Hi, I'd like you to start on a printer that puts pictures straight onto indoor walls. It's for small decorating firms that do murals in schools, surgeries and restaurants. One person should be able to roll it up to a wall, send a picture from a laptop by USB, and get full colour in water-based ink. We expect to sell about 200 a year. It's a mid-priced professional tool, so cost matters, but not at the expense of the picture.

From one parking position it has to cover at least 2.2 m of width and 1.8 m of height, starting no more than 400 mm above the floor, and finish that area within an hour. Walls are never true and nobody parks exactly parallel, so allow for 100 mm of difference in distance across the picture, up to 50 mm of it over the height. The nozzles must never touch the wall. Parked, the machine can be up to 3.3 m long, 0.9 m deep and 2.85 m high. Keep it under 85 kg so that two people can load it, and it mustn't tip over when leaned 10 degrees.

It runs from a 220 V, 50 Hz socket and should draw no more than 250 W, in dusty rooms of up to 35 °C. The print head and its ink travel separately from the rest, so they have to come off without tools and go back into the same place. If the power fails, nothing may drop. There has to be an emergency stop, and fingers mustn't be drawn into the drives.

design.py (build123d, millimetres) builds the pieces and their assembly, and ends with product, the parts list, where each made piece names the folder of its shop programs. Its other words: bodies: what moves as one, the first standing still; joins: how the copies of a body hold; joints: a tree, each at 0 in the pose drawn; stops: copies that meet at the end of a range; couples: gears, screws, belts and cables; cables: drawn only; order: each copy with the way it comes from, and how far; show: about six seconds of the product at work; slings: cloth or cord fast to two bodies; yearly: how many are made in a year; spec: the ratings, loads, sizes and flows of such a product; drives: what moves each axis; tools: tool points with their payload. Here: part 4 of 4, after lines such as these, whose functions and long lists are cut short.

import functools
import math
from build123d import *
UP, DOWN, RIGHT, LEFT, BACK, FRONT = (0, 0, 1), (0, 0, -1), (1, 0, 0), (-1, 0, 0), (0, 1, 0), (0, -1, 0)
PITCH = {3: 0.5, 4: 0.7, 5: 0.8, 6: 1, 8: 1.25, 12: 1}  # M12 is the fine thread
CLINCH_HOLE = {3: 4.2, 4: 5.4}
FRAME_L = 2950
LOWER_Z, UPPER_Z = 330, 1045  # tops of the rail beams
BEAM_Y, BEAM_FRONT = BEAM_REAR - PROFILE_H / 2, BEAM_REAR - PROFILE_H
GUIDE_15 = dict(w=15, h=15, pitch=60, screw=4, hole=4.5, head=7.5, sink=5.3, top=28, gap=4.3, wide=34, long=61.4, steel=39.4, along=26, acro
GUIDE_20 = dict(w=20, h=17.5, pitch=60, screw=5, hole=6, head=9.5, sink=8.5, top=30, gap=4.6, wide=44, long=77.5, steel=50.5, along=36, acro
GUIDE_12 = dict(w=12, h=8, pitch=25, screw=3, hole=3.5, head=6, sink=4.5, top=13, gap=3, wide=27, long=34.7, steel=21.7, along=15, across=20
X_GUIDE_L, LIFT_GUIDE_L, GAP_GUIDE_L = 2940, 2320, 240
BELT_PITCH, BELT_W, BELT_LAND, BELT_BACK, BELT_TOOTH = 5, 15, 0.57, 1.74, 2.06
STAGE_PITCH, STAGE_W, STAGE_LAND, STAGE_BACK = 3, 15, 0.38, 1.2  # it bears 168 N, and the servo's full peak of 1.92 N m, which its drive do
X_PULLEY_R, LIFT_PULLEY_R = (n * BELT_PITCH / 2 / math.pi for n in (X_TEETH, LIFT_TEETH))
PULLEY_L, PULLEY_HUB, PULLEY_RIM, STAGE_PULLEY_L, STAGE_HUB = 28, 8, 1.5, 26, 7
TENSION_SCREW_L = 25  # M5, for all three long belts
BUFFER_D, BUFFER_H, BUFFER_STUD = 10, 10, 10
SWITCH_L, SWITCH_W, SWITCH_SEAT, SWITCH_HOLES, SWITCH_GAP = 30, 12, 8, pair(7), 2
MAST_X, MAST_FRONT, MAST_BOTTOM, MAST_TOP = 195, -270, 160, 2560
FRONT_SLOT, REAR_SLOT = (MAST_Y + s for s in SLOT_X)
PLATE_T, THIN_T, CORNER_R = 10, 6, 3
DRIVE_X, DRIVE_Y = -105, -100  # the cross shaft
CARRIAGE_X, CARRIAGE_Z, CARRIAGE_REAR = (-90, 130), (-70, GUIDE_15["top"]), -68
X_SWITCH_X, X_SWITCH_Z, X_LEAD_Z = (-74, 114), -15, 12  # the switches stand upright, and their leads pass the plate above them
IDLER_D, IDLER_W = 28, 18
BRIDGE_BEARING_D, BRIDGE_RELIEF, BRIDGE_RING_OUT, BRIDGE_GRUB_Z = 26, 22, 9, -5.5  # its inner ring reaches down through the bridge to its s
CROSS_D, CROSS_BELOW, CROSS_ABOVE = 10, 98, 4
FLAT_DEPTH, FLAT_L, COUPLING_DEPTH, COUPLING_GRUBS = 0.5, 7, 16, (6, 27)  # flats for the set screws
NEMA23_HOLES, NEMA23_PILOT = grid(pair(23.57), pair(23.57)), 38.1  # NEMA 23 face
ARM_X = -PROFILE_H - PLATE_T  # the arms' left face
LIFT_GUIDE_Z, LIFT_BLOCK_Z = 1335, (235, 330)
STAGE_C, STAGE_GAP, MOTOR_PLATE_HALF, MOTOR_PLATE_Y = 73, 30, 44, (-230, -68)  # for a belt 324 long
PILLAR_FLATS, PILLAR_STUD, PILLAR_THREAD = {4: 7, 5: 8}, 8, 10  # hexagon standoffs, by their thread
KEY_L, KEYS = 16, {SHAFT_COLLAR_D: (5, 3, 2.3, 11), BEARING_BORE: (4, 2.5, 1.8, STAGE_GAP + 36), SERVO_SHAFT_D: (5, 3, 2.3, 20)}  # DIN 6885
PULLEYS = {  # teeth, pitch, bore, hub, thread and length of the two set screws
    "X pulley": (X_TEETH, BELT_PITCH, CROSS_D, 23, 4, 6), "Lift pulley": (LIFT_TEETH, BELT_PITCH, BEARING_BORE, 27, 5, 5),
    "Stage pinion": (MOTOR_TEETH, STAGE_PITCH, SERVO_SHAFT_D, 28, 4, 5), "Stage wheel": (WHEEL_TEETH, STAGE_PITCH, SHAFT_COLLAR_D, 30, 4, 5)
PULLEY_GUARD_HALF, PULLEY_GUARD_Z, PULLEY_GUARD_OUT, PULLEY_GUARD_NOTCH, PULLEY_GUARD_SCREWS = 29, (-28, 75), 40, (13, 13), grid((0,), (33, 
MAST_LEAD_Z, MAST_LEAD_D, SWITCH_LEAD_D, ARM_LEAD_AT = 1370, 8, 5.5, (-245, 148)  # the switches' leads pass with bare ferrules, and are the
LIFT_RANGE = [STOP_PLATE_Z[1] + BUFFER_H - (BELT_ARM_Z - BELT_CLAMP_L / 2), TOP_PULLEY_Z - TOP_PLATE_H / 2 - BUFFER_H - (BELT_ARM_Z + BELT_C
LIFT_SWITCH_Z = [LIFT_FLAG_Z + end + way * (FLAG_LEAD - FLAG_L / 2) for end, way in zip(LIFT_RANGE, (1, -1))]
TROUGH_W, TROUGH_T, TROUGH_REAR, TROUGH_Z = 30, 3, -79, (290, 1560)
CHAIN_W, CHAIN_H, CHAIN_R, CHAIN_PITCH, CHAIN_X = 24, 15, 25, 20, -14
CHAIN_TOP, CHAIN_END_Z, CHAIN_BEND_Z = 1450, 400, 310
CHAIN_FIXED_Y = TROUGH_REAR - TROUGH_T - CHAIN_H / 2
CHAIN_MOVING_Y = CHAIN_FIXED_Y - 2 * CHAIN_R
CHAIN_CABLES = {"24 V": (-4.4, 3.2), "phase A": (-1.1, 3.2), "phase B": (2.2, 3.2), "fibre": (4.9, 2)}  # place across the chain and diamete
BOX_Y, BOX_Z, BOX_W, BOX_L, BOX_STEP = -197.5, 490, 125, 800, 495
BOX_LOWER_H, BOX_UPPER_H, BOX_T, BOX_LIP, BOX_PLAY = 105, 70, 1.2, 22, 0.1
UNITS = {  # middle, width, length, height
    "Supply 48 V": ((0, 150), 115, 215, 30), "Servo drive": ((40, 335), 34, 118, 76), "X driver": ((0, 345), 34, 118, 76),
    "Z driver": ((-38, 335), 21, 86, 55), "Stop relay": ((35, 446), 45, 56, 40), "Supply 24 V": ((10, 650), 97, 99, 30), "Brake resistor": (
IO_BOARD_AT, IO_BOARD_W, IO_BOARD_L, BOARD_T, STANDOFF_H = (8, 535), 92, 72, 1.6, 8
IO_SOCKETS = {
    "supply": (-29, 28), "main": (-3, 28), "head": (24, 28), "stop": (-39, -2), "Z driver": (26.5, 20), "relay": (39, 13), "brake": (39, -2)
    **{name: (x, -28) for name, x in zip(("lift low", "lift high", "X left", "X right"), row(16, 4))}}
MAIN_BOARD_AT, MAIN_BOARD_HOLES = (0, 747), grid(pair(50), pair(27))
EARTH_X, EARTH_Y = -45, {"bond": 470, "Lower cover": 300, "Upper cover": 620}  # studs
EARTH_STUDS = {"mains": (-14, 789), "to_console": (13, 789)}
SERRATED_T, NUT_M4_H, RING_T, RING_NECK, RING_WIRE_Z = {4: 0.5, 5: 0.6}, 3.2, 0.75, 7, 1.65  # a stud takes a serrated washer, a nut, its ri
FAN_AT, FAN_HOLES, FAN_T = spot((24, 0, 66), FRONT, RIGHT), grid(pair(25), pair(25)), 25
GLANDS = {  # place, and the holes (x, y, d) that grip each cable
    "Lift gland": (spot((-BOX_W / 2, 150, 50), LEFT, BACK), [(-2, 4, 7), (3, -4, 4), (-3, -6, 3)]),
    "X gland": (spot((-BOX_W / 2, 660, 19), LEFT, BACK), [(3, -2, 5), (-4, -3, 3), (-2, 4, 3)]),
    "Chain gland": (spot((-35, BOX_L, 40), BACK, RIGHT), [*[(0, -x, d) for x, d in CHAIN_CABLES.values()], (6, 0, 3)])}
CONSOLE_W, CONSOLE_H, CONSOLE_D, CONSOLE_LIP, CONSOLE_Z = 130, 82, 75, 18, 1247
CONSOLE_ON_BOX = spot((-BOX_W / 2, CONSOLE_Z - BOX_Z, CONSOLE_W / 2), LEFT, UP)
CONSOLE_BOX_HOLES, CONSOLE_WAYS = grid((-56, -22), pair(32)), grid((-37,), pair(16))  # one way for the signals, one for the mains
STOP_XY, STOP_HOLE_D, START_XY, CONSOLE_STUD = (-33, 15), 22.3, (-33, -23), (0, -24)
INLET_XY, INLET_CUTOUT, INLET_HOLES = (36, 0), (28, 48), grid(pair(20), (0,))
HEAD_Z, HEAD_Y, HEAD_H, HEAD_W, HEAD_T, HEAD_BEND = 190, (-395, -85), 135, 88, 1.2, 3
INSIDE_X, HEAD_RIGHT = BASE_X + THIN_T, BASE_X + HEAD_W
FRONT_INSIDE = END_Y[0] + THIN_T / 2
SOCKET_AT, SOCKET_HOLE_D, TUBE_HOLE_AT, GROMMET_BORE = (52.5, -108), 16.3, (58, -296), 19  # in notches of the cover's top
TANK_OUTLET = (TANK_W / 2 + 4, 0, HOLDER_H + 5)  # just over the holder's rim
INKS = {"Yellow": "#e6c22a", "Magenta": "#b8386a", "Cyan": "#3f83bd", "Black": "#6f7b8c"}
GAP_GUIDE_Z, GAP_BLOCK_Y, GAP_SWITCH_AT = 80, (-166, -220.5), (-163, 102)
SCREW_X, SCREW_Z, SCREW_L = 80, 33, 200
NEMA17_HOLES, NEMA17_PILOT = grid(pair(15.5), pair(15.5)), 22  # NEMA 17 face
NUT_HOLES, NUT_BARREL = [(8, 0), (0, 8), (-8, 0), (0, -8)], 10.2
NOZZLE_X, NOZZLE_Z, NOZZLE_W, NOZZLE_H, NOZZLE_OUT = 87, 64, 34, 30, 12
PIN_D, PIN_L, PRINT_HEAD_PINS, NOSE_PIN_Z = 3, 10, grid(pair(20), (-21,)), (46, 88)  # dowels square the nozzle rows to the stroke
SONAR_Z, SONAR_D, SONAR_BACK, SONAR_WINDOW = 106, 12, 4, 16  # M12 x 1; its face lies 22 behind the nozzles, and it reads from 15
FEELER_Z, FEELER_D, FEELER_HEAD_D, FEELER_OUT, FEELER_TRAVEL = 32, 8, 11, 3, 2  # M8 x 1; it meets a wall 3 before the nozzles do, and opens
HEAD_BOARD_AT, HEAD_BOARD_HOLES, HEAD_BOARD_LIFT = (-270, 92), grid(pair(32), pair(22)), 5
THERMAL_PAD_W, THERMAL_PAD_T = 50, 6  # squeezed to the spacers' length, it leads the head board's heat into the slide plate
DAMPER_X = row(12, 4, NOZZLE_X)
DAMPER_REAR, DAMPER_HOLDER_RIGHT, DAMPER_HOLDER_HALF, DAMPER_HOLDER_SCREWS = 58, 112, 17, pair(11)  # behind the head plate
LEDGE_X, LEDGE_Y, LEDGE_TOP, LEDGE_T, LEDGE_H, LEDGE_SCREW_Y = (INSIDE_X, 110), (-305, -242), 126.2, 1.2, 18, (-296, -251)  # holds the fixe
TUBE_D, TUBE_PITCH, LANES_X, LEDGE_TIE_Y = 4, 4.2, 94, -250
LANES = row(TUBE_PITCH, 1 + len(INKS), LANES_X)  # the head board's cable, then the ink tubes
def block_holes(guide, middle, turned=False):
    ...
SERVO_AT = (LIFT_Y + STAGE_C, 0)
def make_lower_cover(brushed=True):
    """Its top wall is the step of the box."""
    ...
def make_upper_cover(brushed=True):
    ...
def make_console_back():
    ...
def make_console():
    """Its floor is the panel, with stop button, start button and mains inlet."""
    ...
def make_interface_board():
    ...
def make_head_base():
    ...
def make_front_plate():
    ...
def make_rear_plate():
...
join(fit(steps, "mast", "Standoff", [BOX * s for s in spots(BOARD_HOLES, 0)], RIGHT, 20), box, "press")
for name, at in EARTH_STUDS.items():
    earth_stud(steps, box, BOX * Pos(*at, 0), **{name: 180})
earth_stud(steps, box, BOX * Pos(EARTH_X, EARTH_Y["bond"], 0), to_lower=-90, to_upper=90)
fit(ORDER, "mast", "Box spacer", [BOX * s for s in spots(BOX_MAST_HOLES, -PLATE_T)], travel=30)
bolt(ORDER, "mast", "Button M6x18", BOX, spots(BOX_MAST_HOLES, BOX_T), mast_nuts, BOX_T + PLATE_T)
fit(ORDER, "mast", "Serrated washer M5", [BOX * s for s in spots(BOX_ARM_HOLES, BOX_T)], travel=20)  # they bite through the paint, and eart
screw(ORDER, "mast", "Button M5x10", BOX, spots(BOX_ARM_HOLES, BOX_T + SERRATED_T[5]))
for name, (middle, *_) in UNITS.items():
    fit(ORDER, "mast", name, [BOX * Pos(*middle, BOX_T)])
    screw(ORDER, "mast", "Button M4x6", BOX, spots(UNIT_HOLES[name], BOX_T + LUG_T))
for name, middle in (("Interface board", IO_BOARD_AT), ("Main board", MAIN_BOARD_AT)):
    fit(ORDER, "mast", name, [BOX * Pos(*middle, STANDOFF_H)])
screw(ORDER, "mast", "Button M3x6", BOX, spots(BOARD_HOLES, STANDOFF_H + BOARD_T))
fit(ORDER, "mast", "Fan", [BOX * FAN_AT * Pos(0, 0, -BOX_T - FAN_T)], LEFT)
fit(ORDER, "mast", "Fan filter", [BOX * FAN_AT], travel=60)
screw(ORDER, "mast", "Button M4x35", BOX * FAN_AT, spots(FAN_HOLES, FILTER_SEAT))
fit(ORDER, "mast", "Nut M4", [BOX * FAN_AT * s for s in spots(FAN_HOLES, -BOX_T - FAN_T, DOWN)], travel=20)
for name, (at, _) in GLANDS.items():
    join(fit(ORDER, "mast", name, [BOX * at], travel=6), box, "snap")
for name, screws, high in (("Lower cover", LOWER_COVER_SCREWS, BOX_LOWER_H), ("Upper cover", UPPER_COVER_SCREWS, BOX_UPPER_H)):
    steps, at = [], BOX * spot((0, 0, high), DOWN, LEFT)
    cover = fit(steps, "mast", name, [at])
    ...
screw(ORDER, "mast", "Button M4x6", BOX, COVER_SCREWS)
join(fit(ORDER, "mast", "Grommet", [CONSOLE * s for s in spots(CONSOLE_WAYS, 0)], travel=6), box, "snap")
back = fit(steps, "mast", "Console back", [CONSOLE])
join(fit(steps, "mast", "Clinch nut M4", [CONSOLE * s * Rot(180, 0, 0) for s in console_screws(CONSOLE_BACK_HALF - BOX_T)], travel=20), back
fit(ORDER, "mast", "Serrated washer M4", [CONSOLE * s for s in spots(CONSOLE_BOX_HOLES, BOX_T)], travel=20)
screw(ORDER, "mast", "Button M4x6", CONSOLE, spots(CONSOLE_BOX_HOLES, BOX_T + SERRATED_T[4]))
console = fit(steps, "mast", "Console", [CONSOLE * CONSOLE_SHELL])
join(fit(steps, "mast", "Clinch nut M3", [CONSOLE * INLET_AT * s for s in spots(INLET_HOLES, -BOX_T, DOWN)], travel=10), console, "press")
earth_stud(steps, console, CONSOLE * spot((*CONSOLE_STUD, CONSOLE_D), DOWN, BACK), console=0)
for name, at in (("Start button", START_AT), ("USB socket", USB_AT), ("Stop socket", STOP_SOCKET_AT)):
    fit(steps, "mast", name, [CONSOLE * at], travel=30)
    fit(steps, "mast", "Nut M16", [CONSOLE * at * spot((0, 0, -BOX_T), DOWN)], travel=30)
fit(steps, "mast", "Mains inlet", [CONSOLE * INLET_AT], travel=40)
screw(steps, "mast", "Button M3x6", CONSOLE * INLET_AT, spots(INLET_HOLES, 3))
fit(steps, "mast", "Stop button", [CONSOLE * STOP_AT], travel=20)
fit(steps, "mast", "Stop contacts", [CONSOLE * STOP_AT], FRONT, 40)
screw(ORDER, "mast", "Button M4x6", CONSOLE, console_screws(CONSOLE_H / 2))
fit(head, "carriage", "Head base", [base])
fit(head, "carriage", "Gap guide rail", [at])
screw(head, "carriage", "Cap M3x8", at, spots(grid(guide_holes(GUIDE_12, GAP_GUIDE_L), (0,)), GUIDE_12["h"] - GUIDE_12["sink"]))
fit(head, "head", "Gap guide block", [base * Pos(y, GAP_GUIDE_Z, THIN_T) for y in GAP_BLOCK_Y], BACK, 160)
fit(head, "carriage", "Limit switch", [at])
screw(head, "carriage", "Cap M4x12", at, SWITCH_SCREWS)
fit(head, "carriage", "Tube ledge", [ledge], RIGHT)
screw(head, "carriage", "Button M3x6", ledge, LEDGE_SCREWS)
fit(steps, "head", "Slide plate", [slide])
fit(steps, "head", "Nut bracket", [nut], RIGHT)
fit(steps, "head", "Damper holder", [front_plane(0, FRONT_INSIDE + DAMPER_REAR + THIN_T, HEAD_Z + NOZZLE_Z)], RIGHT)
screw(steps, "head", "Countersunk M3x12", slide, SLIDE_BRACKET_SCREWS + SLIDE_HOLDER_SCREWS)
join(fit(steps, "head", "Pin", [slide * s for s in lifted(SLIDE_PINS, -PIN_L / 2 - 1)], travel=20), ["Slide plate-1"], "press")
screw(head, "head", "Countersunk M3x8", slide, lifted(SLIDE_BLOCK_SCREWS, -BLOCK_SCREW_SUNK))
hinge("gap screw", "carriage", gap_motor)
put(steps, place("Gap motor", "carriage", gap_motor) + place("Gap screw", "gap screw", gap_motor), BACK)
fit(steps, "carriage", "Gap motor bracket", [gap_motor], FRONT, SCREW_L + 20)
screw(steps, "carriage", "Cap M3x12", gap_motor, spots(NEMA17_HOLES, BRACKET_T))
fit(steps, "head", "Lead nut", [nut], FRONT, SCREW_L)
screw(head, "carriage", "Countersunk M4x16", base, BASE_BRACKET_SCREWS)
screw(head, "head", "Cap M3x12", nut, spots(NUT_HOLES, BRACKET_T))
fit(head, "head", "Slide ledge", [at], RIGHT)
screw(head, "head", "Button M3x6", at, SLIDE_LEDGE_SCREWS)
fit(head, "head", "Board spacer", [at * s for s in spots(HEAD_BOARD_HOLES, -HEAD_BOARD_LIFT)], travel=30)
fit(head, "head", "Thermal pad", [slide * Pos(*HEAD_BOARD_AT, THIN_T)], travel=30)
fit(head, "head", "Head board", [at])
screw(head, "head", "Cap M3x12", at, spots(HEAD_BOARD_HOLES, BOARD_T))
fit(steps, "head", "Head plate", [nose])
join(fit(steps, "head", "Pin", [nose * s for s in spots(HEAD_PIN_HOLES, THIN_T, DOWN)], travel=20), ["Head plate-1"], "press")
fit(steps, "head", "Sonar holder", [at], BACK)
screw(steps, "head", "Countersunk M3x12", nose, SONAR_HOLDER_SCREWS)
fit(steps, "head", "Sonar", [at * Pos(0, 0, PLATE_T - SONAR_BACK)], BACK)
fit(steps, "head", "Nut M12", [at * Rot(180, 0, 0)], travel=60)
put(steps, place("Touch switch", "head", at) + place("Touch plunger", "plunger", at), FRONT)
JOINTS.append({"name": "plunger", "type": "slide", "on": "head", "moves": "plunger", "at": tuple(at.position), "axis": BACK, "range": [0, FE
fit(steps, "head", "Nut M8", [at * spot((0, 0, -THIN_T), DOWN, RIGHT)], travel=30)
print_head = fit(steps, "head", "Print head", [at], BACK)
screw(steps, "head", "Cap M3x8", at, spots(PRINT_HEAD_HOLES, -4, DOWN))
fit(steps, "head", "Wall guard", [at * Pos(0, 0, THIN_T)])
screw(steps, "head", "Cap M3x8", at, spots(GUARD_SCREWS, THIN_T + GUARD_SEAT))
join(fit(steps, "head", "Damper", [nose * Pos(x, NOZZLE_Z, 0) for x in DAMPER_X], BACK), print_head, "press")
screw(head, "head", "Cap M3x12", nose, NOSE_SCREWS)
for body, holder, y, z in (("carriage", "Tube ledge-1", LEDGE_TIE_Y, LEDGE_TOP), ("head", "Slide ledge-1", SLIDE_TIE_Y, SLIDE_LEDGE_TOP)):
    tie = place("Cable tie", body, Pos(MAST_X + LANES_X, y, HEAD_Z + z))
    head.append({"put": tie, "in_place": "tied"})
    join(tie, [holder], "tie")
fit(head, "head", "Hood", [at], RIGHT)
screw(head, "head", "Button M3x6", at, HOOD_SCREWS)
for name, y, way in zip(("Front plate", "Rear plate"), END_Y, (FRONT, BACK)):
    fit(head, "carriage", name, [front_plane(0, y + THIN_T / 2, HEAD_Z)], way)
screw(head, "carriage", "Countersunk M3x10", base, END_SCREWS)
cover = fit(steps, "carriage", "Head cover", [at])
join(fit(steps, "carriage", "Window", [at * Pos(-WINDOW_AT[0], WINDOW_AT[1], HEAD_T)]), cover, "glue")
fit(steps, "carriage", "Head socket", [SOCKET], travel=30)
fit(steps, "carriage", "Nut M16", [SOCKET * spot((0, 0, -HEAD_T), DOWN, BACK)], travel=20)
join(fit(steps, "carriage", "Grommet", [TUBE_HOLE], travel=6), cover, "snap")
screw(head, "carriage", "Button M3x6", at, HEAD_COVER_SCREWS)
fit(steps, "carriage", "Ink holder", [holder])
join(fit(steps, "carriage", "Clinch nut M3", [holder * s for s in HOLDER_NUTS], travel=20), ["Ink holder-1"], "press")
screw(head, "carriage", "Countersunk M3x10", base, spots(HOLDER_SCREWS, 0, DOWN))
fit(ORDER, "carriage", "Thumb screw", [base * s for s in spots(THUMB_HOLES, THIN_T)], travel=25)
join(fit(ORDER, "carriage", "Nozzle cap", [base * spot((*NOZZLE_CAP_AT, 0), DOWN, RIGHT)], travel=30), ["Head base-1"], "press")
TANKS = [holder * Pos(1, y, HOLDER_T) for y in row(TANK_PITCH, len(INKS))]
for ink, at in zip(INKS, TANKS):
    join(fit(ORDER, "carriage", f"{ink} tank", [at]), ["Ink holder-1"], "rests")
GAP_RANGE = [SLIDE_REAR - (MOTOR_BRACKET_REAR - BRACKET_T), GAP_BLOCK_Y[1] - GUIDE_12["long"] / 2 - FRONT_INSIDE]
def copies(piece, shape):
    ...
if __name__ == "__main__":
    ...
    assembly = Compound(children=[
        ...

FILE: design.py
        *copies("Clinch nut M4", make_clinch_nut(4)),  # Clinch nut M4
        *copies("Clinch nut M3", make_clinch_nut(3)),  # Clinch nut M3
        *copies("Standoff", make_ring(3, CLINCH_HOLE[3], STANDOFF_H)),  # Standoff
        *copies("Earth stud", make_pin(4, 12)),  # Earth stud
        *copies("Serrated washer M4", make_ring(4.3, 8, SERRATED_T[4])),  # Serrated washer M4
        *copies("Nut M4", make_nut(4, 7, NUT_M4_H)),  # Nut M4
        *copies("Ring terminal", make_ring_terminal()),  # Ring terminal
        *copies("Lock nut M4", make_lock_nut(4)),  # Lock nut M4
        *copies("Box spacer", make_ring(6.4, 14, PLATE_T)),  # Box spacer
        *copies("Button screw M6x18", make_button_screw(6, 18)),  # Button screw M6x18
        *copies("Serrated washer M5", make_ring(5.3, 10, SERRATED_T[5])),  # Serrated washer M5
        *copies("Button screw M5x10", make_button_screw(5, 10)),  # Button screw M5x10
        *copies("Supply 48 V", make_unit("Supply 48 V")),  # Supply 48 V
        *copies("Button screw M4x6", make_button_screw(4, 6)),  # Button screw M4x6
        *copies("Servo drive", make_unit("Servo drive")),  # Servo drive
        *copies("X driver", make_unit("X driver")),  # X driver
        *copies("Z driver", make_unit("Z driver")),  # Z driver
        *copies("Stop relay", make_unit("Stop relay")),  # Stop relay
        *copies("Supply 24 V", make_unit("Supply 24 V")),  # Supply 24 V
        *copies("Brake resistor", make_unit("Brake resistor")),  # Brake resistor
        *copies("Interface board", make_interface_board()),  # Interface board
        *copies("Main board", make_main_board()),  # Main board
        *copies("Fan", make_fan()),  # Fan
        *copies("Fan filter", make_fan_filter()),  # Fan filter
        *copies("Button screw M4x35", make_button_screw(4, 35)),  # Button screw M4x35
        *copies("Mains inlet", make_mains_inlet()),  # Mains inlet
        *copies("Stop button", make_stop_button()),  # Stop button
        *copies("Stop contacts", make_stop_contacts()),  # Stop contacts
        *copies("Lift gland", make_gland(GLANDS["Lift gland"][1])),  # Lift gland
        *copies("X gland", make_gland(GLANDS["X gland"][1])),  # X gland
        *copies("Chain gland", make_gland(GLANDS["Chain gland"][1])),  # Chain gland
        *copies("Lower cover", make_lower_cover()),  # Lower cover
        *copies("Upper cover", make_upper_cover()),  # Upper cover
        *copies("Console back", make_console_back()),  # Console back
        *copies("Console", make_console()),  # Console
        *copies("Start button", make_start_button()),  # Start button
        *copies("USB socket", make_usb_socket()),  # USB socket
        *copies("Stop socket", make_stop_socket()),  # Stop socket
        *copies("Head base", make_head_base()),  # Head base
        *copies("Gap guide rail", make_guide_rail(GUIDE_12, GAP_GUIDE_L)),  # Gap guide rail
        *copies("Cap screw M3x8", make_cap_screw(3, 8)),  # Cap screw M3x8
        *copies("Gap guide block", make_guide_block(GUIDE_12)),  # Gap guide block
        *copies("Tube ledge", make_tube_ledge()),  # Tube ledge
        *copies("Slide plate", make_slide_plate()),  # Slide plate
        *copies("Nut bracket", make_nut_bracket()),  # Nut bracket
        *copies("Damper holder", make_damper_holder()),  # Damper holder
        *copies("Pin", make_pin(PIN_D, PIN_L)),  # Pin
        *copies("Slide ledge", make_slide_ledge()),  # Slide ledge
        *copies("Gap motor", make_gap_motor()),  # Gap motor
        *copies("Gap screw", make_motor_shaft(8, SCREW_L, flat=False)),  # Gap screw
        *copies("Gap motor bracket", make_gap_motor_bracket()),  # Gap motor bracket
        *copies("Lead nut", make_lead_nut()),  # Lead nut
        *copies("Countersunk screw M4x16", make_countersunk_screw(4, 16)),  # Countersunk screw M4x16
        *copies("Board spacer", make_ring(3.2, 6, HEAD_BOARD_LIFT)),  # Board spacer
        *copies("Thermal pad", make_thermal_pad()),  # Thermal pad
        *copies("Head board", make_head_board()),  # Head board
        *copies("Head plate", make_head_plate()),  # Head plate
        *copies("Print head", make_print_head()),  # Print head
        *copies("Sonar", make_sonar()),  # Sonar
        *copies("Nut M12", make_nut(12, 18, 6)),  # Nut M12
        *copies("Sonar holder", make_sonar_holder()),  # Sonar holder
        *copies("Touch switch", make_touch_switch()),  # Touch switch
        *copies("Touch plunger", make_touch_plunger()),  # Touch plunger
        *copies("Nut M8", make_nut(FEELER_D, 13, 4)),  # Nut M8
        *copies("Wall guard", make_wall_guard()),  # Wall guard
        *copies("Damper", make_damper()),  # Damper
        *copies("Hood", make_hood()),  # Hood
        *copies("Cable tie", make_cable_tie()),  # Cable tie
        *copies("Front plate", make_front_plate()),  # Front plate
        *copies("Rear plate", make_rear_plate()),  # Rear plate
        *copies("Countersunk screw M3x10", make_countersunk_screw(3, 10)),  # Countersunk screw M3x10
        *copies("Head cover", make_head_cover()),  # Head cover
        *copies("Window", make_window()),  # Window
        *copies("Head socket", make_head_socket()),  # Head socket
        *copies("Nut M16", make_nut(16, 19, 3)),  # Nut M16
        *copies("Grommet", make_gland([(0, 0, GROMMET_BORE)])),  # Grommet
        *copies("Ink holder", make_ink_holder()),  # Ink holder
        *copies("Thumb screw", make_thumb_screw()),  # Thumb screw
        *copies("Nozzle cap", make_nozzle_cap()),  # Nozzle cap
        *copies("Yellow tank", make_ink_tank()),  # Yellow tank
        *copies("Magenta tank", make_ink_tank()),  # Magenta tank
        *copies("Cyan tank", make_ink_tank()),  # Cyan tank
        *copies("Black tank", make_ink_tank()),  # Black tank
    ])


# ---------------------------------------------------------------- product
def made(material, finish, folder=None):
    return {"folder": folder, "material": material, "finish": finish}


def bought(name, material, finish, grams, threads=(), **more):
    return {"bought": name, "material": material, "finish": finish, "grams": grams, **({"threads": list(threads)} if threads else {}), **more}


def thread(d, start, end, male=False, pitch=None):
    return {"male": male, "d": d, "pitch": pitch or PITCH[d], "from": list(start), "to": list(end)}


def tapped_holes(d, points, z0, z1):
    return [thread(d, (x, y, z0), (x, y, z1)) for x, y in points]


def grub_hole(bore, outside, z, m=4, way=RIGHT):
    return thread(m, *[(way[0] * d / 2, way[1] * d / 2, z) for d in (outside, bore)])


def pulley(name, grams):
    teeth, pitch, bore, hub, m, _ = PULLEYS[name]
    wide, z = (BELT_W, PULLEY_HUB / 2) if pitch == BELT_PITCH else (STAGE_W, STAGE_HUB / 2)
    holes = [grub_hole(bore + 2 * KEYS[bore][2] if bore in KEYS else bore, hub, z, m), grub_hole(bore, hub, z, m, FRONT)]
    return bought(f"timing pulley HTD {pitch}M, {teeth} teeth, {wide} mm belt, bore {bore}" + ", keyway" * (bore in KEYS), "aluminium 6061", "aluminium", grams, holes)


def guide_set(axis, guide, name, rail_grams, block_grams):
    holes = tapped_holes(guide["thread"], block_holes(guide, (0, 0)), guide["top"], guide["top"] - guide["deep"])
    return {f"{axis} guide rail": bought(name, "bearing steel", "ground steel", rail_grams), f"{axis} guide block": bought(name, "bearing steel", "ground steel", block_grams, holes)}


PROFILE, PLATE, SHEET = "aluminium 6063-T6", "aluminium 6061-T6", "aluminium 5052-H32"
SILVER, DARK, SLATE, LIGHT = "anodised aluminium", "#353b43 anodised aluminium", "#4a5662 paint", "#b4b7b5 paint"
MADE = {
    **{name: made(PROFILE, SILVER) for name in ("Foot", "Post", "Brace", "Rail beam", "Mast", "Chain trough")},
    **{name: made(PLATE, SILVER) for name in (
        "Rail spacer", "Belt tensioner", "Draw plate", "Tie plate", "Cord arm", "Lift plate", "Belt arm", "Chain arm", "Belt clamp", "Head base", "Front plate", "Rear plate",
        "Gap motor bracket", "Slide plate", "Nut bracket", "Head plate", "Sonar holder", "Damper holder", "Stop plate", "Jack block", "Lower arm", "Lift motor plate")},
    **{name: made(PLATE, DARK) for name in ("Belt anchor", "Carriage plate", "Saddle", "Motor saddle", "Drive shelf", "Bearing bridge", "Upper arm", "Top plate")},
    "Chain guide": made(PROFILE, "black anodised aluminium"),
    "Anchor cap": made(PLATE, DARK, "belt_cap"), "Tensioner cap": made(PLATE, SILVER, "belt_cap"),
    "Cross shaft": made("hardened shaft steel", "ground steel"), "Lift shaft": made("stainless steel 303", "stainless steel"), "Switch flag": made("mild steel S235", "zinc steel"),
    **{name: made("steel DC01", SLATE) for name in ("Control box", "Lower cover", "Upper cover", "Console", "Console back")},
    "Head cover": made(SHEET, LIGHT), "Hood": made(SHEET, SILVER), "Ink holder": made(SHEET, "#cfcdb6 paint"), "Tube ledge": made(SHEET, SILVER), "Slide ledge": made(SHEET, SILVER),
    "Stage guard": made(SHEET, "black paint"), "Pulley guard": made(SHEET, "black paint"), "Nip guard": made(SHEET, "black paint"),
    "Window": made("acrylic", "#707477 plastic"), "Wall guard": made("PA12", "#9fa19e plastic"), "Interface board": made("FR4", "green"),
}
for name, piece in MADE.items():
    piece["folder"] = piece["folder"] or name.lower().replace(" ", "_")

SCREW_STANDARDS = {"Cap": "ISO4762", "Button": "ISO7380", "Countersunk": "ISO10642", "Set": "ISO4026"}
CASTOR = "swivel castor 50 x 20 PU, plate 66 x 48, 50 kg, front ones with brake"
X_GEARMOTOR = "NEMA 23 stepper motor 1.2 N m 2.8 A with planetary gearbox 5:1"
SERVO = "servo motor 48 V 200 W 0.64 N m 3000 rpm with 17-bit encoder and spring brake 24 V"
GAP_MOTOR = "lead screw stepper motor 17 x 40, 0.42 N m 1.7 A, Tr8 x 2, 200 long"
X_BELT = "timing belt HTD 5M, 15 wide, glass cords, open, 2970 long"
IDLER = "smooth idler roller 28 x 18 with sealed ball bearings on a stud M6"
TOP_IDLER = "toothed idler pulley HTD 5M, 24 teeth, with sealed ball bearings, bore 8"
FLANGE_BEARING = "oval flange bearing unit KFL000, bore 10"
BRIDGE_BEARING = "sealed insert ball bearing 10 x 26, cylindrical outer ring 8 wide, wide inner ring with set screw"
CHAIN = "cable chain 12 x 21, R25, pitch 20, 1280 long, with end brackets and their cable clamps"
STOP = "emergency stop button 22 mm, latching, 2 NC, 240 V 6 A"
TOUCH = "sprung plunger switch M8, 1 NC, 24 V, 3 N, 2 mm travel"
BOUGHT = {
    **{name: {"bought": f"{SCREW_STANDARDS[name.split()[0]]} {name.split()[2]}"} for name in PLACES if name.split()[0] in SCREW_STANDARDS},
    **{f"Slot nut M{d}": bought(f"hammer nut with spring ball for profile 30, slot 8, M{d}, steel", "mild steel", "zinc steel", 3.6, [thread(d, (0, 0, 1.6), (0, 0, -4.2))]) for d in (4, 5, 6)},
    **{name: {"bought": standard} for name, standard in {
        **{f"Washer M{d}": f"ISO7089 M{d}" for d in (5, 8)}, **{f"Nut M{d}": f"ISO4032 M{d}" for d in (3, 4)}, **{f"Lock nut M{d}": f"ISO10511 M{d}" for d in (4, 5, 8)}, "Nut M12": "ISO4035 M12x1", "Nut M8": "ISO4035 M8x1",
        "Clinch nut M3": "CLINCH M3", "Clinch nut M4": "CLINCH M4", "Standoff": "STANDOFF M3x8", "Earth stud": "STUD M4x12", "Dowel": "ISO2338 6x12", "Pin": "ISO2338 3x10",
        "Bearing outer ring": "BEARING 6001", "Bearing inner ring": "BEARING 6001"}.items()},
    "Nut M16": bought("panel nut M16 x 1", "brass", "nickel", 3, [thread(16, (0, 0, 0), (0, 0, 3), pitch=1)]),
    "Thumb screw": bought("knurled thumb screw DIN 464 M5 x 12", "mild steel", "zinc steel", 16, [thread(5, (0, 0, 0), (0, 0, -12), True)]),
    "Tension screw": bought(f"socket cap screw M5 x {TENSION_SCREW_L} with nylon locking patch, DIN 267-28", "bolt steel 23MnB4", "zinc steel", 5, [thread(5, (0, 0, 0), (0, 0, -TENSION_SCREW_L), True)]),
    "Box spacer": bought("spacer sleeve 6.4 x 14 x 10", "aluminium", "aluminium", 3),
    **{name: bought(f"male-female hexagon standoff M{d} x {length} + {PILLAR_STUD}, steel", "free-cutting steel", "zinc steel", 13,
                    [thread(d, (0, 0, 0), (0, 0, -PILLAR_STUD), True), thread(d, (0, 0, length), (0, 0, length - PILLAR_THREAD))])
       for name, d, length in (("Stage spacer", 5, STAGE_GAP), ("Guard spacer", 4, PULLEY_GUARD_OUT))},
    "Flag spacer": bought("spacer sleeve 4.3 x 8 x 12", "aluminium", "aluminium", 1.2),
    **{f"Key {wide}x{KEY_L}": bought(f"parallel key DIN6885 A {wide} x {wide} x {KEY_L}, steel C45", "steel C45", "steel", wide * wide / 8) for wide, *_ in KEYS.values()},
    **{f"Serrated washer M{d}": bought(f"serrated lock washer DIN 6798 A M{d}", "spring steel", "zinc steel", 0.2) for d in SERRATED_T},
    "Ring terminal": bought("insulated ring terminal for M4 and 1.5 mm2", "copper", "tin", 0.6),
    "Cable tie": bought("cable tie 2.5 x 100, nylon, 80 N", "PA6", "white plastic", 0.3, flexible=True),
    "Board spacer": bought("spacer sleeve 3.2 x 6 x 5", "PA6", "white plastic", 0.1),
    "End cap": bought("end cap for profile 30 x 60", "PA6", "black plastic", 8),
    "Corner bracket": bought("die-cast corner bracket 60 x 60 for profile 30", "aluminium A380", "aluminium", 95),
    "Castor plate": bought(CASTOR, "mild steel", "#6b6238 zinc steel", 90), "Castor fork": bought(CASTOR, "mild steel", "black paint", 115),
    "Castor wheel": bought(CASTOR, "TPU", "#d08a22 plastic", 45),
    "Castor pedal": bought(CASTOR, "mild steel", "zinc steel", 25),
    **guide_set("X", GUIDE_15, "profile rail 15, 2940 long, with two carriages, 11.4 kN", 4260, 180),
    **guide_set("Lift", GUIDE_20, "profile rail 20, 2320 long, with two carriages, 17.8 kN", 5130, 300),
    **guide_set("Gap", GUIDE_12, "miniature profile rail 12, 240 long, with two carriages, 2.84 kN", 156, 34),
    "Buffer": bought("rubber buffer 10 x 10, stud M4", "rubber", "black rubber", 3, [thread(4, (0, 0, 0), (0, 0, -BUFFER_STUD), True)]),
    "Limit switch": bought("inductive proximity switch 12 x 12 x 30, 24 V NPN, 4 mm", "PBT-GF30", "black plastic", 15),
    "X belt": bought(X_BELT, "rubber", "black rubber", 175, flexible=True), "X belt bight": bought(X_BELT, "rubber", "black rubber", 8, flexible=True),
    "Lift belt": bought("timing belt HTD 5M, 15 wide, steel cords, open, 4830 long", "rubber", "black rubber", 290, flexible=True),
    "Stage belt": bought("timing belt HTD 3M, 15 wide, endless, 324 long, 108 teeth", "rubber", "black rubber", 12, flexible=True),
    **{name: pulley(name, grams) for name, grams in zip(PULLEYS, (41, 59, 26, 255))},
    "Top idler": bought(TOP_IDLER, "aluminium 6061", "aluminium", 60), "Top idler sleeve": bought(TOP_IDLER, "bearing steel", "steel", 25),
    "Idler stud": bought(IDLER, "steel", "zinc steel", 28, [thread(6, (0, 0, 0), (0, 0, -9), True)]), "Idler roller": bought(IDLER, "bearing steel", "steel", 55),
    "Flange bearing housing": bought(FLANGE_BEARING, "zinc", "zinc", 50), "Flange bearing ring": bought(FLANGE_BEARING, "bearing steel", "steel", 15, [grub_hole(CROSS_D, 19, 14.7)]),
    "Bridge bearing outer ring": bought(BRIDGE_BEARING, "bearing steel", "steel", 14), "Bridge bearing inner ring": bought(BRIDGE_BEARING, "bearing steel", "steel", 16, [grub_hole(CROSS_D, 18, BRIDGE_GRUB_Z)]),
    "Coupling": bought("jaw coupling 25 x 34, bores 10 and 12, 5 N m", "aluminium 6061", "aluminium", 32, [grub_hole(d, 25, z) for d, z in zip((CROSS_D, 12), COUPLING_GRUBS)]),
    "X motor": bought(X_GEARMOTOR, "steel", "black paint", 1400, tapped_holes(5, NEMA23_HOLES, 0, -10)), "X motor shaft": bought(X_GEARMOTOR, "steel", "steel", 55),
    "Lift motor": bought(SERVO, "aluminium", "black paint", 1250), "Lift motor shaft": bought(SERVO, "steel", "steel", 72),
    "Gap motor": bought(GAP_MOTOR, "steel", "black paint", 274, tapped_holes(3, NEMA17_HOLES, 0, -4.5)),
    "Gap screw": bought(GAP_MOTOR, "stainless steel 304", "steel", 67, [thread(8, (0, 0, 3), (0, 0, SCREW_L), True, 2)]),
    "Lead nut": bought(GAP_MOTOR, "brass", "brass", 14, [thread(8, (0, 0, -5), (0, 0, 10), pitch=2), *tapped_holes(3, NUT_HOLES, 0, -3.5)]),
    "Cable chain": bought(CHAIN, "PA6", "black plastic", 150, flexible=True), "Chain bracket": bought(CHAIN, "PA6", "black plastic", 6),
    "Supply 48 V": bought("enclosed power supply 230 V to 48 V 7.3 A, 350 W", "aluminium", "aluminium", 760),
    "Supply 24 V": bought("enclosed power supply 230 V to 24 V 3.2 A, 75 W", "aluminium", "aluminium", 250),
    "Servo drive": bought("servo drive 48 V, 7 A, 20 A peak, with brake chopper, enable input, and brake, alarm and A/B encoder outputs", "aluminium", "black paint", 320),
    "Brake resistor": bought("aluminium-housed resistor 22 ohm 25 W", "aluminium", "brass", 15),
    "X driver": bought("stepper driver 48 V 4.2 A", "aluminium", "black paint", 280), "Z driver": bought("stepper driver 24 V 2.2 A", "aluminium", "black paint", 110),
    "Stop relay": bought("safety relay module 24 V, two force-guided channels, monitored start, 2 contacts 250 V 6 A", "PBT-GF30", "yellow plastic", 180),
    "Main board": bought("main board of the print head kit, programmable logic, USB, fibre and encoder input, 24 V 6 W", "FR4", "green plastic", 70),
    "Head board": bought("head board of the print head kit, fibre input, 24 V 20 W", "FR4", "green plastic", 40),
    "Thermal pad": bought(f"soft thermal gap pad {THERMAL_PAD_W} x {THERMAL_PAD_W} x {THERMAL_PAD_T}, silicone, insulating, 3 W/mK", "silicone", "grey rubber", 43),
    "Fan": bought("axial fan 60 x 25 with closed corners, 24 V 2 W, 38 m3/h", "PBT-GF30", "black plastic", 64),
    "Fan filter": bought("filter for a 60 mm fan, snap-on frame with washable mat", "PA6", "black plastic", 12),
    "Mains inlet": bought("IEC C14 inlet with cord lock, switch, fuse T4A and filter, 250 V 6 A", "PA6", "black plastic", 70),
    "Stop button": bought(STOP, "PA6", "red plastic", 25, [thread(22, (0, 0, 0), (0, 0, -BOX_T - 6), True, 1)]),
    "Stop contacts": bought(STOP, "PA6", "black plastic", 30, [thread(22, (0, 0, -BOX_T), (0, 0, -BOX_T - 7), pitch=1)]),
    "Start button": bought("push button 16 mm, momentary, 1 NO, 24 V 1 A", "PA6", "green plastic", 10, [thread(16, (0, 0, 0), (0, 0, -12), True, 1)]),
    "USB socket": bought("panel socket USB B, M16, with lead", "PA6", "black plastic", 20, [thread(16, (0, 0, 0), (0, 0, -12), True, 1)]),
    "Stop socket": bought("panel socket M16, 4 pins, with plug, 5 m lead and boxed emergency stop button, latching, 2 NC", "PA6", "black plastic", 15, [thread(16, (0, 0, 0), (0, 0, -12), True, 1)]),
    "Cord clamp": bought("strain relief bridge for leads of 7, 4.5 and 4.5", "PA6", "black plastic", 5),
    "Grommet": bought("rubber grommet for a 25 mm hole, 25 x 19, 1.2 mm panel", "rubber", "black rubber", 2),
    **{name: bought("split snap-in cable gland with strain relief, hole 25, for cables " + ", ".join(str(d) for *_, d in holes), "TPE", "black rubber", 3) for name, (_, holes) in GLANDS.items()},
    "Lead bush": bought("rubber cable sleeve 5.5 x 8 x 12", "rubber", "black rubber", 0.4),
    "Head socket": bought("circular connector M16, 10 pins and fibre, with its keyed plug, 60 V 4 A", "zinc", "nickel", 35, [thread(16, (0, 0, 0), (0, 0, -12), True, 1)]),
    "Print head": bought("micro-piezo print head, 8 x 180 nozzles, 42 V", "PPS-GF40", "#a2513a plastic", 60),

    "Damper": bought("twin ink damper with filter and pressure valve", "PP", "white plastic", 10),
    "Sonar": bought("ultrasonic distance sensor M12, 15 to 120 mm, 24 V", "brass", "nickel", 25, [thread(SONAR_D, (0, 0, 0), (0, 0, -48), True)]),
    "Touch switch": bought(TOUCH, "stainless steel 303", "steel", 12, [thread(FEELER_D, (0, 0, 0), (0, 0, -22), True, 1)]), "Touch plunger": bought(TOUCH, "acetal (POM)", "#8c8c88 plastic", 0.4),
    "Nozzle cap": bought("capping top with wet pad, for the print head", "rubber EPDM", "black rubber", 10),
    **{f"{ink} tank": bought(f"ink tank 88 ml with vented cap and dip tube, {ink.lower()} pigment ink", "HDPE", f"{colour} plastic", 120) for ink, colour in INKS.items()},
}

DEGREES_A_MM = 180 / math.pi  # on a radius of 1
JOINTS[:0] = [
    {"name": "traverse", "type": "slide", "on": "frame", "moves": "mast", "at": (MAST_X, BEAM_Y, UPPER_Z), "axis": RIGHT, "range": X_RANGE},
    {"name": "lift", "type": "slide", "on": "mast", "moves": "carriage", "at": (MAST_X, FRONT_SLOT, sum(LIFT_BLOCK_Z) / 2), "axis": UP, "range": LIFT_RANGE},
    {"name": "gap", "type": "slide", "on": "carriage", "moves": "head", "at": (MAST_X + INSIDE_X, GAP_BLOCK_Y[0], HEAD_Z + GAP_GUIDE_Z), "axis": FRONT, "range": GAP_RANGE},
]
COUPLES += [  # a pulley turns once for its teeth x 5 of belt: 100 along the frame, 120 up the mast
    {"follows": "cross shaft", "drive": "traverse", "ratio": -DEGREES_A_MM / X_PULLEY_R, "between": ["X pulley-2", "X belt-2"], "belt": "X belt bight-2"},
    *[{"follows": f"idler {k}", "drive": "traverse", "ratio": DEGREES_A_MM / (IDLER_D / 2), "between": [f"Idler roller-{k}", f"X belt-{(k + 1) // 2}"], "friction": True} for k in (1, 2, 3, 4)],
    {"follows": "lift shaft", "drive": "lift", "ratio": -DEGREES_A_MM / LIFT_PULLEY_R, "between": ["Lift pulley-1", "Belt clamp-1"], "belt": "Lift belt-1"},
    {"follows": "top idler", "drive": "lift shaft", "between": ["Top idler-1", "Lift pulley-1"], "belt": "Lift belt-1"},
    {"follows": "lift motor", "drive": "lift shaft", "between": ["Stage pinion-1", "Stage wheel-1"], "belt": "Stage belt-1"},
    {"follows": "gap screw", "drive": "gap", "ratio": -180, "between": ["Gap screw-1", "Lead nut-1"], "unit": True},
]


def run(body, frame, d, *corners):
    """A cable's points through the corners, with bends of a little over three diameters."""
    corners = [(frame * Pos(*c)).position for c in corners]
    ways = [(b - a).normalized() for a, b in zip(corners, corners[1:])]
    points = [(corners[0], ways[0])]
    for corner, a, b in zip(corners[1:], ways, ways[1:]):
        back = 3.4 * d * math.tan(math.radians(a.get_angle(b)) / 2)
        points += [(corner - a * back, a), (corner + b * back, b)]
    points.append((corners[-1], ways[-1]))
    points = [p for p, q in zip(points, [None, *points]) if q is None or (p[0] - q[0]).length > 0.5]
    return [[body, [round(v, 2) for v in point], [round(v, 3) for v in way]] for point, way in points]


def lead(d, finish, frame, *corners, body="mast"):
    return {"d": d, "finish": finish, "through": run(body, frame, d, *corners)}


def terminal(name, across):
    (x, y), _, length, high = UNITS[name]
    return (x + across, y - length / 2 + 7, BOX_T + high - 2)


def unit_end(name, end, across, high):
    """A socket in the lower (-1) or upper (1) end of a driver."""
    (x, y), _, length, _ = UNITS[name]
    return (x + across, y + end * length / 2, high)


def io(socket, x=0, y=0):
    return (IO_BOARD_AT[0] + IO_SOCKETS[socket][0] + x, IO_BOARD_AT[1] + IO_SOCKETS[socket][1] + y, STANDOFF_H + BOARD_T)


def main_plug(x):
    return (x, MAIN_BOARD_AT[1] - 27, STANDOFF_H + 11)


def rise(start, high, *between):
    """From a terminal up to that height in the box, and along at it."""
    return [start, *[(*p[:2], high) for p in (start, *between)]]


def hop(start, high, *between):
    """The same, and down onto the last point."""
    return [*rise(start, high, *between), between[-1]]


def boxed(x, y, z):
    """A place on the mast, in the control box's coordinates."""
    return (BOX_Y - y, z - BOX_Z, ARM_X - x)


def gland(name, hole, *outs):
    """Points on the axis of one of a gland's holes, so far outside the box."""
    at, holes = GLANDS[name]
    return [tuple((at * Pos(*holes[hole][:2], out)).position) for out in outs]


def in_console(*points):
    return [tuple((CONSOLE_ON_BOX * Pos(*p)).position) for p in points]


def way_in(k, x, y, *outs):
    """Points on a line through one of the two grommets between console and box, so far outside the box."""
    return in_console(*[(CONSOLE_WAYS[k][0] + x, CONSOLE_WAYS[k][1] + y, out) for out in outs])


def on_mast(*points):
    return [boxed(*p) for p in points]


ON_MAST, IN_HEAD = Pos(MAST_X, 0, 0), Pos(MAST_X, 0, HEAD_Z)
BLACK, GREY, RED, WHITE, TAN, EARTH = "black rubber", "grey plastic", "red plastic", "white plastic", "#b8925a plastic", "green plastic"
SERVO_X, SERVO_Y, INLET_BACK = ARM_X - STAGE_GAP - PLATE_T, SERVO_AT[0], CONSOLE_D - 28
LANE_Z, LOOP_Y, LOOP_Z = LEDGE_TOP + TUBE_D / 2, -162, 60
INK_LOOP = [(LANES_X, LOOP_Y, LANE_Z), (LANES_X, -278, LANE_Z), (62, -294, LANE_Z), (40, -305, 163), (-18, -335, 152), (10, -385, 146), (120, -268, 141), (120, -118, 166), (120, -118, 198), (120, -250, 198)]


def x_switch_lead(x, over):
    """From the switch's upper end through the carriage plate, and back over the saddle at that height."""
    x, y, z = DRIVE_X + x, CARRIAGE_REAR + SWITCH_W / 2, UPPER_Z + X_LEAD_Z
    return on_mast((x, y, UPPER_Z + X_SWITCH_Z + SWITCH_L / 2), (x, y, z), (x, -92, z), (x, -92, over), (x, -66, over))


def through_chain(name, finish, start):
    """From the control box over the trough's top, down the chain, and under the thumb screw to the head box's plug. The four lie side by side, and bend alike."""
    x, d = CHAIN_CABLES[name]
    thickest, hole = max(d for _, d in CHAIN_CABLES.values()), list(CHAIN_CABLES).index(name)
    arch, outside, inside, plug = TROUGH_Z[1] + 22 + x, -80 - x, CHAIN_X + x, HEAD_Z + HEAD_H + 34
    down = run("mast", BOX, thickest, *start, *gland("Chain gland", hole, -16, 30), *on_mast((outside, CHAIN_FIXED_Y, 1480), (outside, CHAIN_FIXED_Y, arch), (inside, CHAIN_FIXED_Y, arch), (inside, CHAIN_FIXED_Y, CHAIN_TOP)))
    bend = [["mast", [MAST_X + inside, CHAIN_FIXED_Y - CHAIN_R * (1 - math.cos(a)), CHAIN_BEND_Z - CHAIN_R * math.sin(a)], [0, -math.sin(a), -math.cos(a)]] for a in (0, math.pi / 2, math.pi)]
    up = run("carriage", ON_MAST, thickest, (inside, CHAIN_MOVING_Y, CHAIN_END_Z - 10), (inside, CHAIN_MOVING_Y, 430 - x),
             *[(across - x, SOCKET_AT[1], z) for across, z in ((18, 430 - x), (18, plug + 17 - x), (SOCKET_AT[0], plug + 17 - x), (SOCKET_AT[0], plug))])
    return {"d": d, "finish": finish, "through": down + bend + up}


def rolling(finish, fixed, moving):
    """Tied to the upper ledge, back to a half turn, and forward to the tie on the slide. The turn rolls half the stroke."""
    (x, y, top), bottom = fixed[-1], moving[0][2]
    turn = ["carriage", [MAST_X + x, y + (top - bottom) / 2, HEAD_Z + (top + bottom) / 2], list(DOWN)]
    return {"d": TUBE_D, "finish": finish, "through": [*run("carriage", IN_HEAD, TUBE_D, *fixed), turn, *run("head", IN_HEAD, TUBE_D, *moving)]}


def ink_tube(k):
    """From a tank along the holder's rim, round a loop that lets the tanks be lifted out, through the grommet, and on to its damper."""
    loop, aside, lane = [Vector(p) for p in INK_LOOP], Vector(LANES[k + 1] - sum(LANES[1:]) / len(INKS), 0, 0), LANES[k + 1]
    ways, ribbon = [(b - a).normalized() for a, b in zip(loop, loop[1:])], []
    for point, a, b in zip(loop, ways[:1] + ways, ways + ways[-1:]):  # the four keep side by side round each corner
        mitre = aside.dot(b) / (1 + a.dot(b))
        ribbon.insert(0, tuple(point + aside - a * mitre))
        aside -= (a + b) * mitre
    outlet, inlet = (TANKS[k] * Pos(*TANK_OUTLET)).position - IN_HEAD.position, (DAMPER_X[k], FRONT_INSIDE + DAMPER_REAR + 6, NOZZLE_Z)
    fixed = [tuple(outlet), (ribbon[0][0], outlet.Y + 9, ribbon[0][2]), *ribbon[1:-2], *[(lane, y, z) for _, y, z in ribbon[-2:]]]
    return rolling(TAN, fixed, [(lane, LOOP_Y, LOOP_Z), (lane, -275, LOOP_Z), (inlet[0], -314, inlet[2]), inlet])


# Supply rails
#   220 V AC, 1.5 A: inlet with switch, fuse and filter, on the console -> Supply 24 V, and over the Stop relay's first contact -> Supply 48 V.
#     Earth -> a stud of its own in the box; a second stud -> console; a third -> both covers.
#   48 V, 7.3 A: Supply 48 V -> Servo drive (lift motor, capped at 6 A in its phases, 4.5 A from the rail; 2.5 mm2) and X driver (X motor, set to 2.4 A in its phases, 1.5 from the rail).
#     No contact switches this rail: it comes up with the supply's soft start. The 26 W that the carriage gives back on its way down go into the Brake resistor.
#   24 V, 3.2 A, loaded with 2.5: Supply 24 V -> Interface board -> Main board (0.25 A), Stop relay (0.1), fan and limit switches (0.15), RUN (1.15),
#     and by the chain -> Head board (0.85), which makes the head's 42 V and feeds sonar, touch switch and gap switch.
#   RUN, the 24 V behind the Stop relay's second contact: the brake (0.3 A), the servo's enable, and the Z driver (0.85 A),
#     whose phases (1.7 A) pass over the Interface board and through the chain to the gap motor.
# Stop: each channel of the Stop relay runs through one NC contact of the console's button and one of the button beside the laptop.
#   The relay's contacts are each two force-guided ones in series. A stop cuts the mains of
#   the 48 V and RUN, so that all three drives die and the brake closes. Releasing the button starts nothing: the relay pulls in only when Start is pressed and
#   let go, and not if a contact has welded.
# Brake: its MOSFET conducts only while RUN is on, the Main board gives RELEASE, and the Servo drive's brake output, in series with RELEASE, is closed.
#   The drive closes that only once it holds the load, and opens it on an alarm, a lost encoder or low 48 V; a broken lead closes the brake too.
# Signals: Main board -> step and direction to the three drivers; encoder -> Servo drive -> A/B output -> Main board, which fires the drops by it;
#   the drive's alarm -> Main board; four limit switches, RUN and the drive's brake output -> optocouplers of the Interface board -> Main board;
#   gap switch, sonar and touch switch -> Head board, and an open touch switch halts lift and traverse and draws the head back;
#   Head board <-> Main board by fibre; two flat cables -> Print head.
# Plugs of the Interface board: no lead fits another's socket. Supply JST VH 2; brake, stop, Z driver, relay, head and main JST XH 2, 3, 4, 5, 6 and 9;
#   fan and servo JST PH 2 and 4. Only the four limit switches share a plug, with one pin-out.
# In the chain: three chain-rated pairs of 0.25 mm2 in PUR (least radius 7.5 d = 24), and a bend-insensitive fibre G.657.B3 (20 flexing, 5 at rest).
# The leads for mains, USB and second stop button trail behind the frame from the clamp on the cord arm, and are not drawn.
CABLES = [
    # Mains and earth
    lead(5, GREY, BOX, *in_console((INLET_XY[0], 14, INLET_BACK), (INLET_XY[0], 14, 22)), *way_in(1, 3, -3, 22, -19), (-43, 725, 58), *rise(terminal("Supply 24 V", -34), 58)[::-1]),
    lead(5, GREY, BOX, *hop(terminal("Supply 24 V", -42), 63.5, terminal("Stop relay", -18))),
    lead(5, GREY, BOX, *hop(terminal("Stop relay", -12), 97, (-20, 380), terminal("Supply 48 V", -30))),
    lead(2.5, EARTH, BOX, *in_console((INLET_XY[0], 21, INLET_BACK), (INLET_XY[0], 21, 14)), *way_in(1, -4, 4, 14, -10), (-46, EARTH_STUDS["mains"][1], RINGS["mains"][2]), RINGS["mains"]),
    lead(2.5, EARTH, BOX, RINGS["console"], (RINGS["console"][0], 765, RINGS["console"][2]), *in_console((0, 22, 28)), *way_in(1, 2, 6, 10, -10), (-42, 791, 25), (-4, 791, 25), (-4, *RINGS["to_console"][1:]), RINGS["to_console"]),
    lead(2.5, EARTH, BOX, RINGS["to_lower"], (EARTH_X, 444, RINGS["to_lower"][2]), (EARTH_X, 444, 60), (EARTH_X, 480, 75), (EARTH_X, 480, RINGS["Lower cover"][2]), RINGS["Lower cover"]),
    lead(2.5, EARTH, BOX, RINGS["to_upper"], (EARTH_X, 497, RINGS["to_upper"][2]), (EARTH_X, 497, 36), (EARTH_X, 670, 36), (EARTH_X, 670, RINGS["Upper cover"][2]), RINGS["Upper cover"]),
    # 48 V
    lead(5, RED, BOX, *hop(terminal("Supply 48 V", 24), 97, terminal("Servo drive", 10))),
    lead(4, RED, BOX, *hop(terminal("Supply 48 V", 12), 94, terminal("X driver", 8))),
    lead(3, WHITE, BOX, *rise(terminal("Brake resistor", 0), 34, (-2, 410), (28, 410)), unit_end("Servo drive", 1, -12, 34)),
    # 24 V, the stop loop, and the brake
    lead(3, RED, BOX, *hop(terminal("Supply 24 V", -26), 40, io("supply"))),
    lead(3, RED, BOX, *hop(io("relay", 0, -2.5), 54, (44, 520), terminal("Stop relay", 9))),
    lead(3, RED, BOX, *rise(io("relay", 0, 2.5), 66, (-26, 490), (-30, 400)), *rise(terminal("Z driver", 4), 70)[::-1]),
    lead(3, RED, BOX, *hop(io("stop"), 50, (-31, 500), terminal("Stop relay", -5))),
    lead(4, RED, BOX, *in_console((STOP_XY[0], STOP_XY[1] - 10, CONSOLE_D - BOX_T - 42), (STOP_XY[0], STOP_XY[1] - 10, 22)), *way_in(0, 4, 2, 10, -18), (-10, 700, 63), (38, 600, 63), *rise(terminal("Stop relay", 3), 63)[::-1]),
    lead(2.5, GREY, BOX, *in_console((*START_XY, CONSOLE_D - 24), (*START_XY, 40), (START_XY[0], -8, 40), (START_XY[0], STOP_XY[1] - 15, 40))),
    lead(4, RED, BOX, *in_console((CONSOLE_W / 2 - 12, 10, 30), (10, 4, 38), (STOP_XY[0] + 15, 4, 38))),
    *[lead(1.6, finish, BOX, *rise(io("fan", 0, y), high, (59, 500), (59, 66), (52, 42)), (52, BOX_T + FAN_T, high)) for y, finish, high in ((-1, RED, 47), (1, BLACK, 50))],
    lead(3, BLACK, BOX, *rise(io("brake"), 44, (55, 505), (55, 425)), unit_end("Servo drive", 1, 15, 44)),
    lead(3, GREY, BOX, *rise(io("servo"), 47, (48, 492), (48, 425)), unit_end("Servo drive", 1, 8, 47)),
    # Signals; the servo's lead brings its encoder output and alarm back
    lead(4, GREY, BOX, *in_console((CONSOLE_W / 2 - 12, -16, 30), (20, -19, 18)), *way_in(0, -1, -3, 18, -7), (-47.5, MAIN_BOARD_AT[1], STANDOFF_H + 11)),
    lead(4, GREY, BOX, *hop(io("main"), 38, main_plug(6))),
    *[lead(d, GREY, BOX, *rise(main_plug(x), high, (UNITS[name][0][0] + across, 420)), unit_end(name, 1, across, high))
      for d, x, name, across, high in ((4, 33, "Servo drive", -7, 58), (3, -6, "X driver", -6, 61), (3, -34, "Z driver", 0, 50))],
    # Lift motor with its brake, encoder, X motor, gap motor's phases
    lead(7, BLACK, BOX, unit_end("Servo drive", -1, 6, 46), *gland("Lift gland", 0, -108.5, 31), *on_mast((-86, -104, 540), (-56, -140, 440), (-56, -146, 310), (SERVO_X - 50, -146, 250), (SERVO_X - 50, -146, 209), (SERVO_X - 50, SERVO_Y - 9, 209))),
    lead(4, BLACK, BOX, unit_end("Servo drive", -1, -6, 54), *gland("Lift gland", 1, -96.5, 23), *on_mast((-94, -112, 540), (-65, -136, 440), (-66, -136, 300), (SERVO_X - 89, -136, 240), (SERVO_X - 89, -136, 208), (SERVO_X - 89, SERVO_Y - 8, 208))),
    lead(5, BLACK, BOX, unit_end("X driver", 1, 4, 55), (4, 450, 55), (-12, 560, 55), (-44, 600, 21), *gland("X gland", 0, -18.5, 83), *on_mast((-98, -52, 1153), (-98, -71.5, 1153))),
    lead(3, BLACK, BOX, *rise(io("Z driver"), 43, (-14, 480), (-31, 400)), unit_end("Z driver", 1, 7, 43)),
    # Limit switches
    lead(3, BLACK, BOX, *on_mast((6, REAR_SLOT, LIFT_SWITCH_Z[0] - 15), (6, REAR_SLOT, ARM_LEAD_AT[1]), (-16, *ARM_LEAD_AT), (-52, *ARM_LEAD_AT), (-52, ARM_LEAD_AT[0], 230), (-52, -170, 290), (-52, -160, 400), (-74, -140, 440), (-96, -121, 520)),
         *gland("Lift gland", 2, 14, -14), (-22, 147, 63), (-22, 400, 56), (*io("lift low")[:2], 56), io("lift low")),
    lead(3, BLACK, BOX, *on_mast((6, REAR_SLOT, LIFT_SWITCH_Z[1] - 15), (6, REAR_SLOT, LIFT_SWITCH_Z[1] - 30), (-5, REAR_SLOT, LIFT_SWITCH_Z[1] - 55), (-5, REAR_SLOT, MAST_LEAD_Z + 40), (6, REAR_SLOT, MAST_LEAD_Z + 20),
                                 (6, REAR_SLOT, MAST_LEAD_Z), (-44, REAR_SLOT, MAST_LEAD_Z), (-44, -185, 1350)), *gland("Chain gland", len(CHAIN_CABLES), 30, -14), (-4, 760, 52), (0, 620, 48), (*io("lift high")[:2], 42), io("lift high")),
    lead(3, BLACK, BOX, *x_switch_lead(X_SWITCH_X[0], 1096), *on_mast((-62, -66, 1096)), *gland("X gland", 1, 69, -12), (-50.5, 530, 22), (-30, 518, 34), (io("X left")[0], 514, 34), io("X left")),
    lead(3, BLACK, BOX, *x_switch_lead(X_SWITCH_X[1], 1092), *on_mast((-55, -66, 1092)), *gland("X gland", 2, 69, -12), (-50.5, 530, 15), (-30, 522, 29), (io("X right")[0], 516, 29), io("X right")),
    # In the chain: 24 V, the gap motor's two phases, and the fibre
    *[through_chain(name, BLACK, rise(io("head", x), high, (io("head", x)[0] - 8, 720))) for name, x, high in (("24 V", -5, 40), ("phase A", 0, 43.5), ("phase B", 5, 47))],
    through_chain("fibre", TAN, [(-28, MAIN_BOARD_AT[1] + 20, STANDOFF_H + 11), (-26, MAIN_BOARD_AT[1] + 14, 45)]),
    # In the head box: gap motor, gap switch, the head board's loop, flat cables, sonar, touch switch, ink
    lead(3, BLACK, IN_HEAD, (SOCKET_AT[0] + 3, SOCKET_AT[1] + 3, HEAD_H - 12), (SOCKET_AT[0] + 3, SOCKET_AT[1] + 3, 100), (SCREW_X, -109, 75), (SCREW_X, -109, SCREW_Z + 21.15), body="carriage"),
    lead(2.5, BLACK, IN_HEAD, (SOCKET_AT[0] - 4, SOCKET_AT[1] + 2, HEAD_H - 12), (SOCKET_AT[0] - 4, SOCKET_AT[1] + 2, 98), (48, -135, GAP_SWITCH_AT[1]), (48, -148, GAP_SWITCH_AT[1]), body="carriage"),
    rolling(BLACK, [(SOCKET_AT[0] + 1, SOCKET_AT[1] - 3, HEAD_H - 12), (SOCKET_AT[0] + 1, SOCKET_AT[1] - 3, 108), (48.5, -146, 112), (48.5, -215, LANE_Z), (48.5, -272, LANE_Z), (LANES[0], -272, LANE_Z), (LANES[0], LOOP_Y, LANE_Z)],
            [(LANES[0], LOOP_Y, LOOP_Z), (LANES[0], -197, LOOP_Z), (73, -220, HEAD_BOARD_AT[1]), (73, HEAD_BOARD_AT[0] + 37, HEAD_BOARD_AT[1])]),
    *[lead(1, WHITE, IN_HEAD, (70, HEAD_BOARD_AT[0] - 36, z), (x, -345, z), (x, -373, z), (x, -373, NOZZLE_Z + 15), body="head") for x, z in ((73, 88), (78, 92))],
    lead(3, BLACK, IN_HEAD, (NOZZLE_X, FRONT_INSIDE + SONAR_BACK + 54, SONAR_Z), (NOZZLE_X, -316, SONAR_Z), (NOZZLE_X, -288, 84), (67.6, -288, 84), body="head"),
    lead(2.5, BLACK, IN_HEAD, (NOZZLE_X, FRONT_INSIDE + 16, FEELER_Z), (NOZZLE_X, -360, FEELER_Z), (109, -345, FEELER_Z), (109, -254, FEELER_Z), (109, -254, 84), (67.6, -254, 84), body="head"),
    *[ink_tube(k) for k in range(len(INKS))],
]

product = {
    "name": "Vertical wall mural printer",
    "yearly": 200,
    "pieces": {**MADE, **BOUGHT},
    "bodies": BODIES,
    "joins": JOINS,
    "joints": JOINTS,
    "couples": COUPLES,
    "stops": [
        {"joint": "traverse", "at": X_RANGE[0], "between": ["Carriage plate-2", "Buffer-3"]},
        {"joint": "traverse", "at": X_RANGE[1], "between": ["Carriage plate-2", "Buffer-4"]},
        {"joint": "lift", "at": LIFT_RANGE[0], "between": ["Belt arm-1", *bottom_buffer]},
        {"joint": "lift", "at": LIFT_RANGE[1], "between": ["Belt arm-1", *top_buffer]},
        {"joint": "gap", "at": GAP_RANGE[0], "between": ["Slide plate-1", "Gap motor bracket-1"]},
        {"joint": "gap", "at": GAP_RANGE[1], "between": ["Gap guide block-2", "Front plate-1"]},
    ],
    "slings": [["Cable chain-1", "mast", "carriage"]],
    "drives": [
        {"joint": "traverse", "by": ["X motor-1", "X motor shaft-1"], "rated": 215, "peak": 280, "speed": 100},  # 3.4 N m on a radius of 15.9, and 4.5 at a stall
        {"joint": "lift", "by": ["Lift motor-1", "Lift motor shaft-1"], "rated": 95, "peak": 95, "speed": 500, "brake": True},  # 0.64 N m x 3 on a radius of 19.1; the drive caps it there
        {"joint": "gap", "by": ["Gap motor-1", "Gap screw-1"], "rated": 150, "peak": 200, "speed": 20},
    ],
    "tools": [{"on": "Print head-1", "at": (MAST_X + NOZZLE_X, FRONT_INSIDE - THIN_T - NOZZLE_OUT, HEAD_Z + NOZZLE_Z), "payload_kg": 0.5}],
    "cables": CABLES,
    "order": ORDER,
    "show": [
        {"move": {"traverse": -1200, "lift": 50}, "seconds": 1.5},
        {"move": {"gap": 100}, "seconds": 0.6},
        {"move": {"lift": 2000}, "seconds": 1.2},
        {"move": {"traverse": -1100}, "seconds": 0.3},
        {"move": {"lift": 50}, "seconds": 1.2},
        {"move": {"traverse": -1000}, "seconds": 0.3},
        {"move": {"lift": 2000}, "seconds": 1.2},
        {"move": {"gap": 0}, "seconds": 0.4},
        {"move": {"traverse": 0, "lift": 0}, "seconds": 1.5},
    ],
    "spec": {"size": [FRAME_L, None, MAST_TOP], "grams": 74000, "volts": 220, "watts": 250},
}
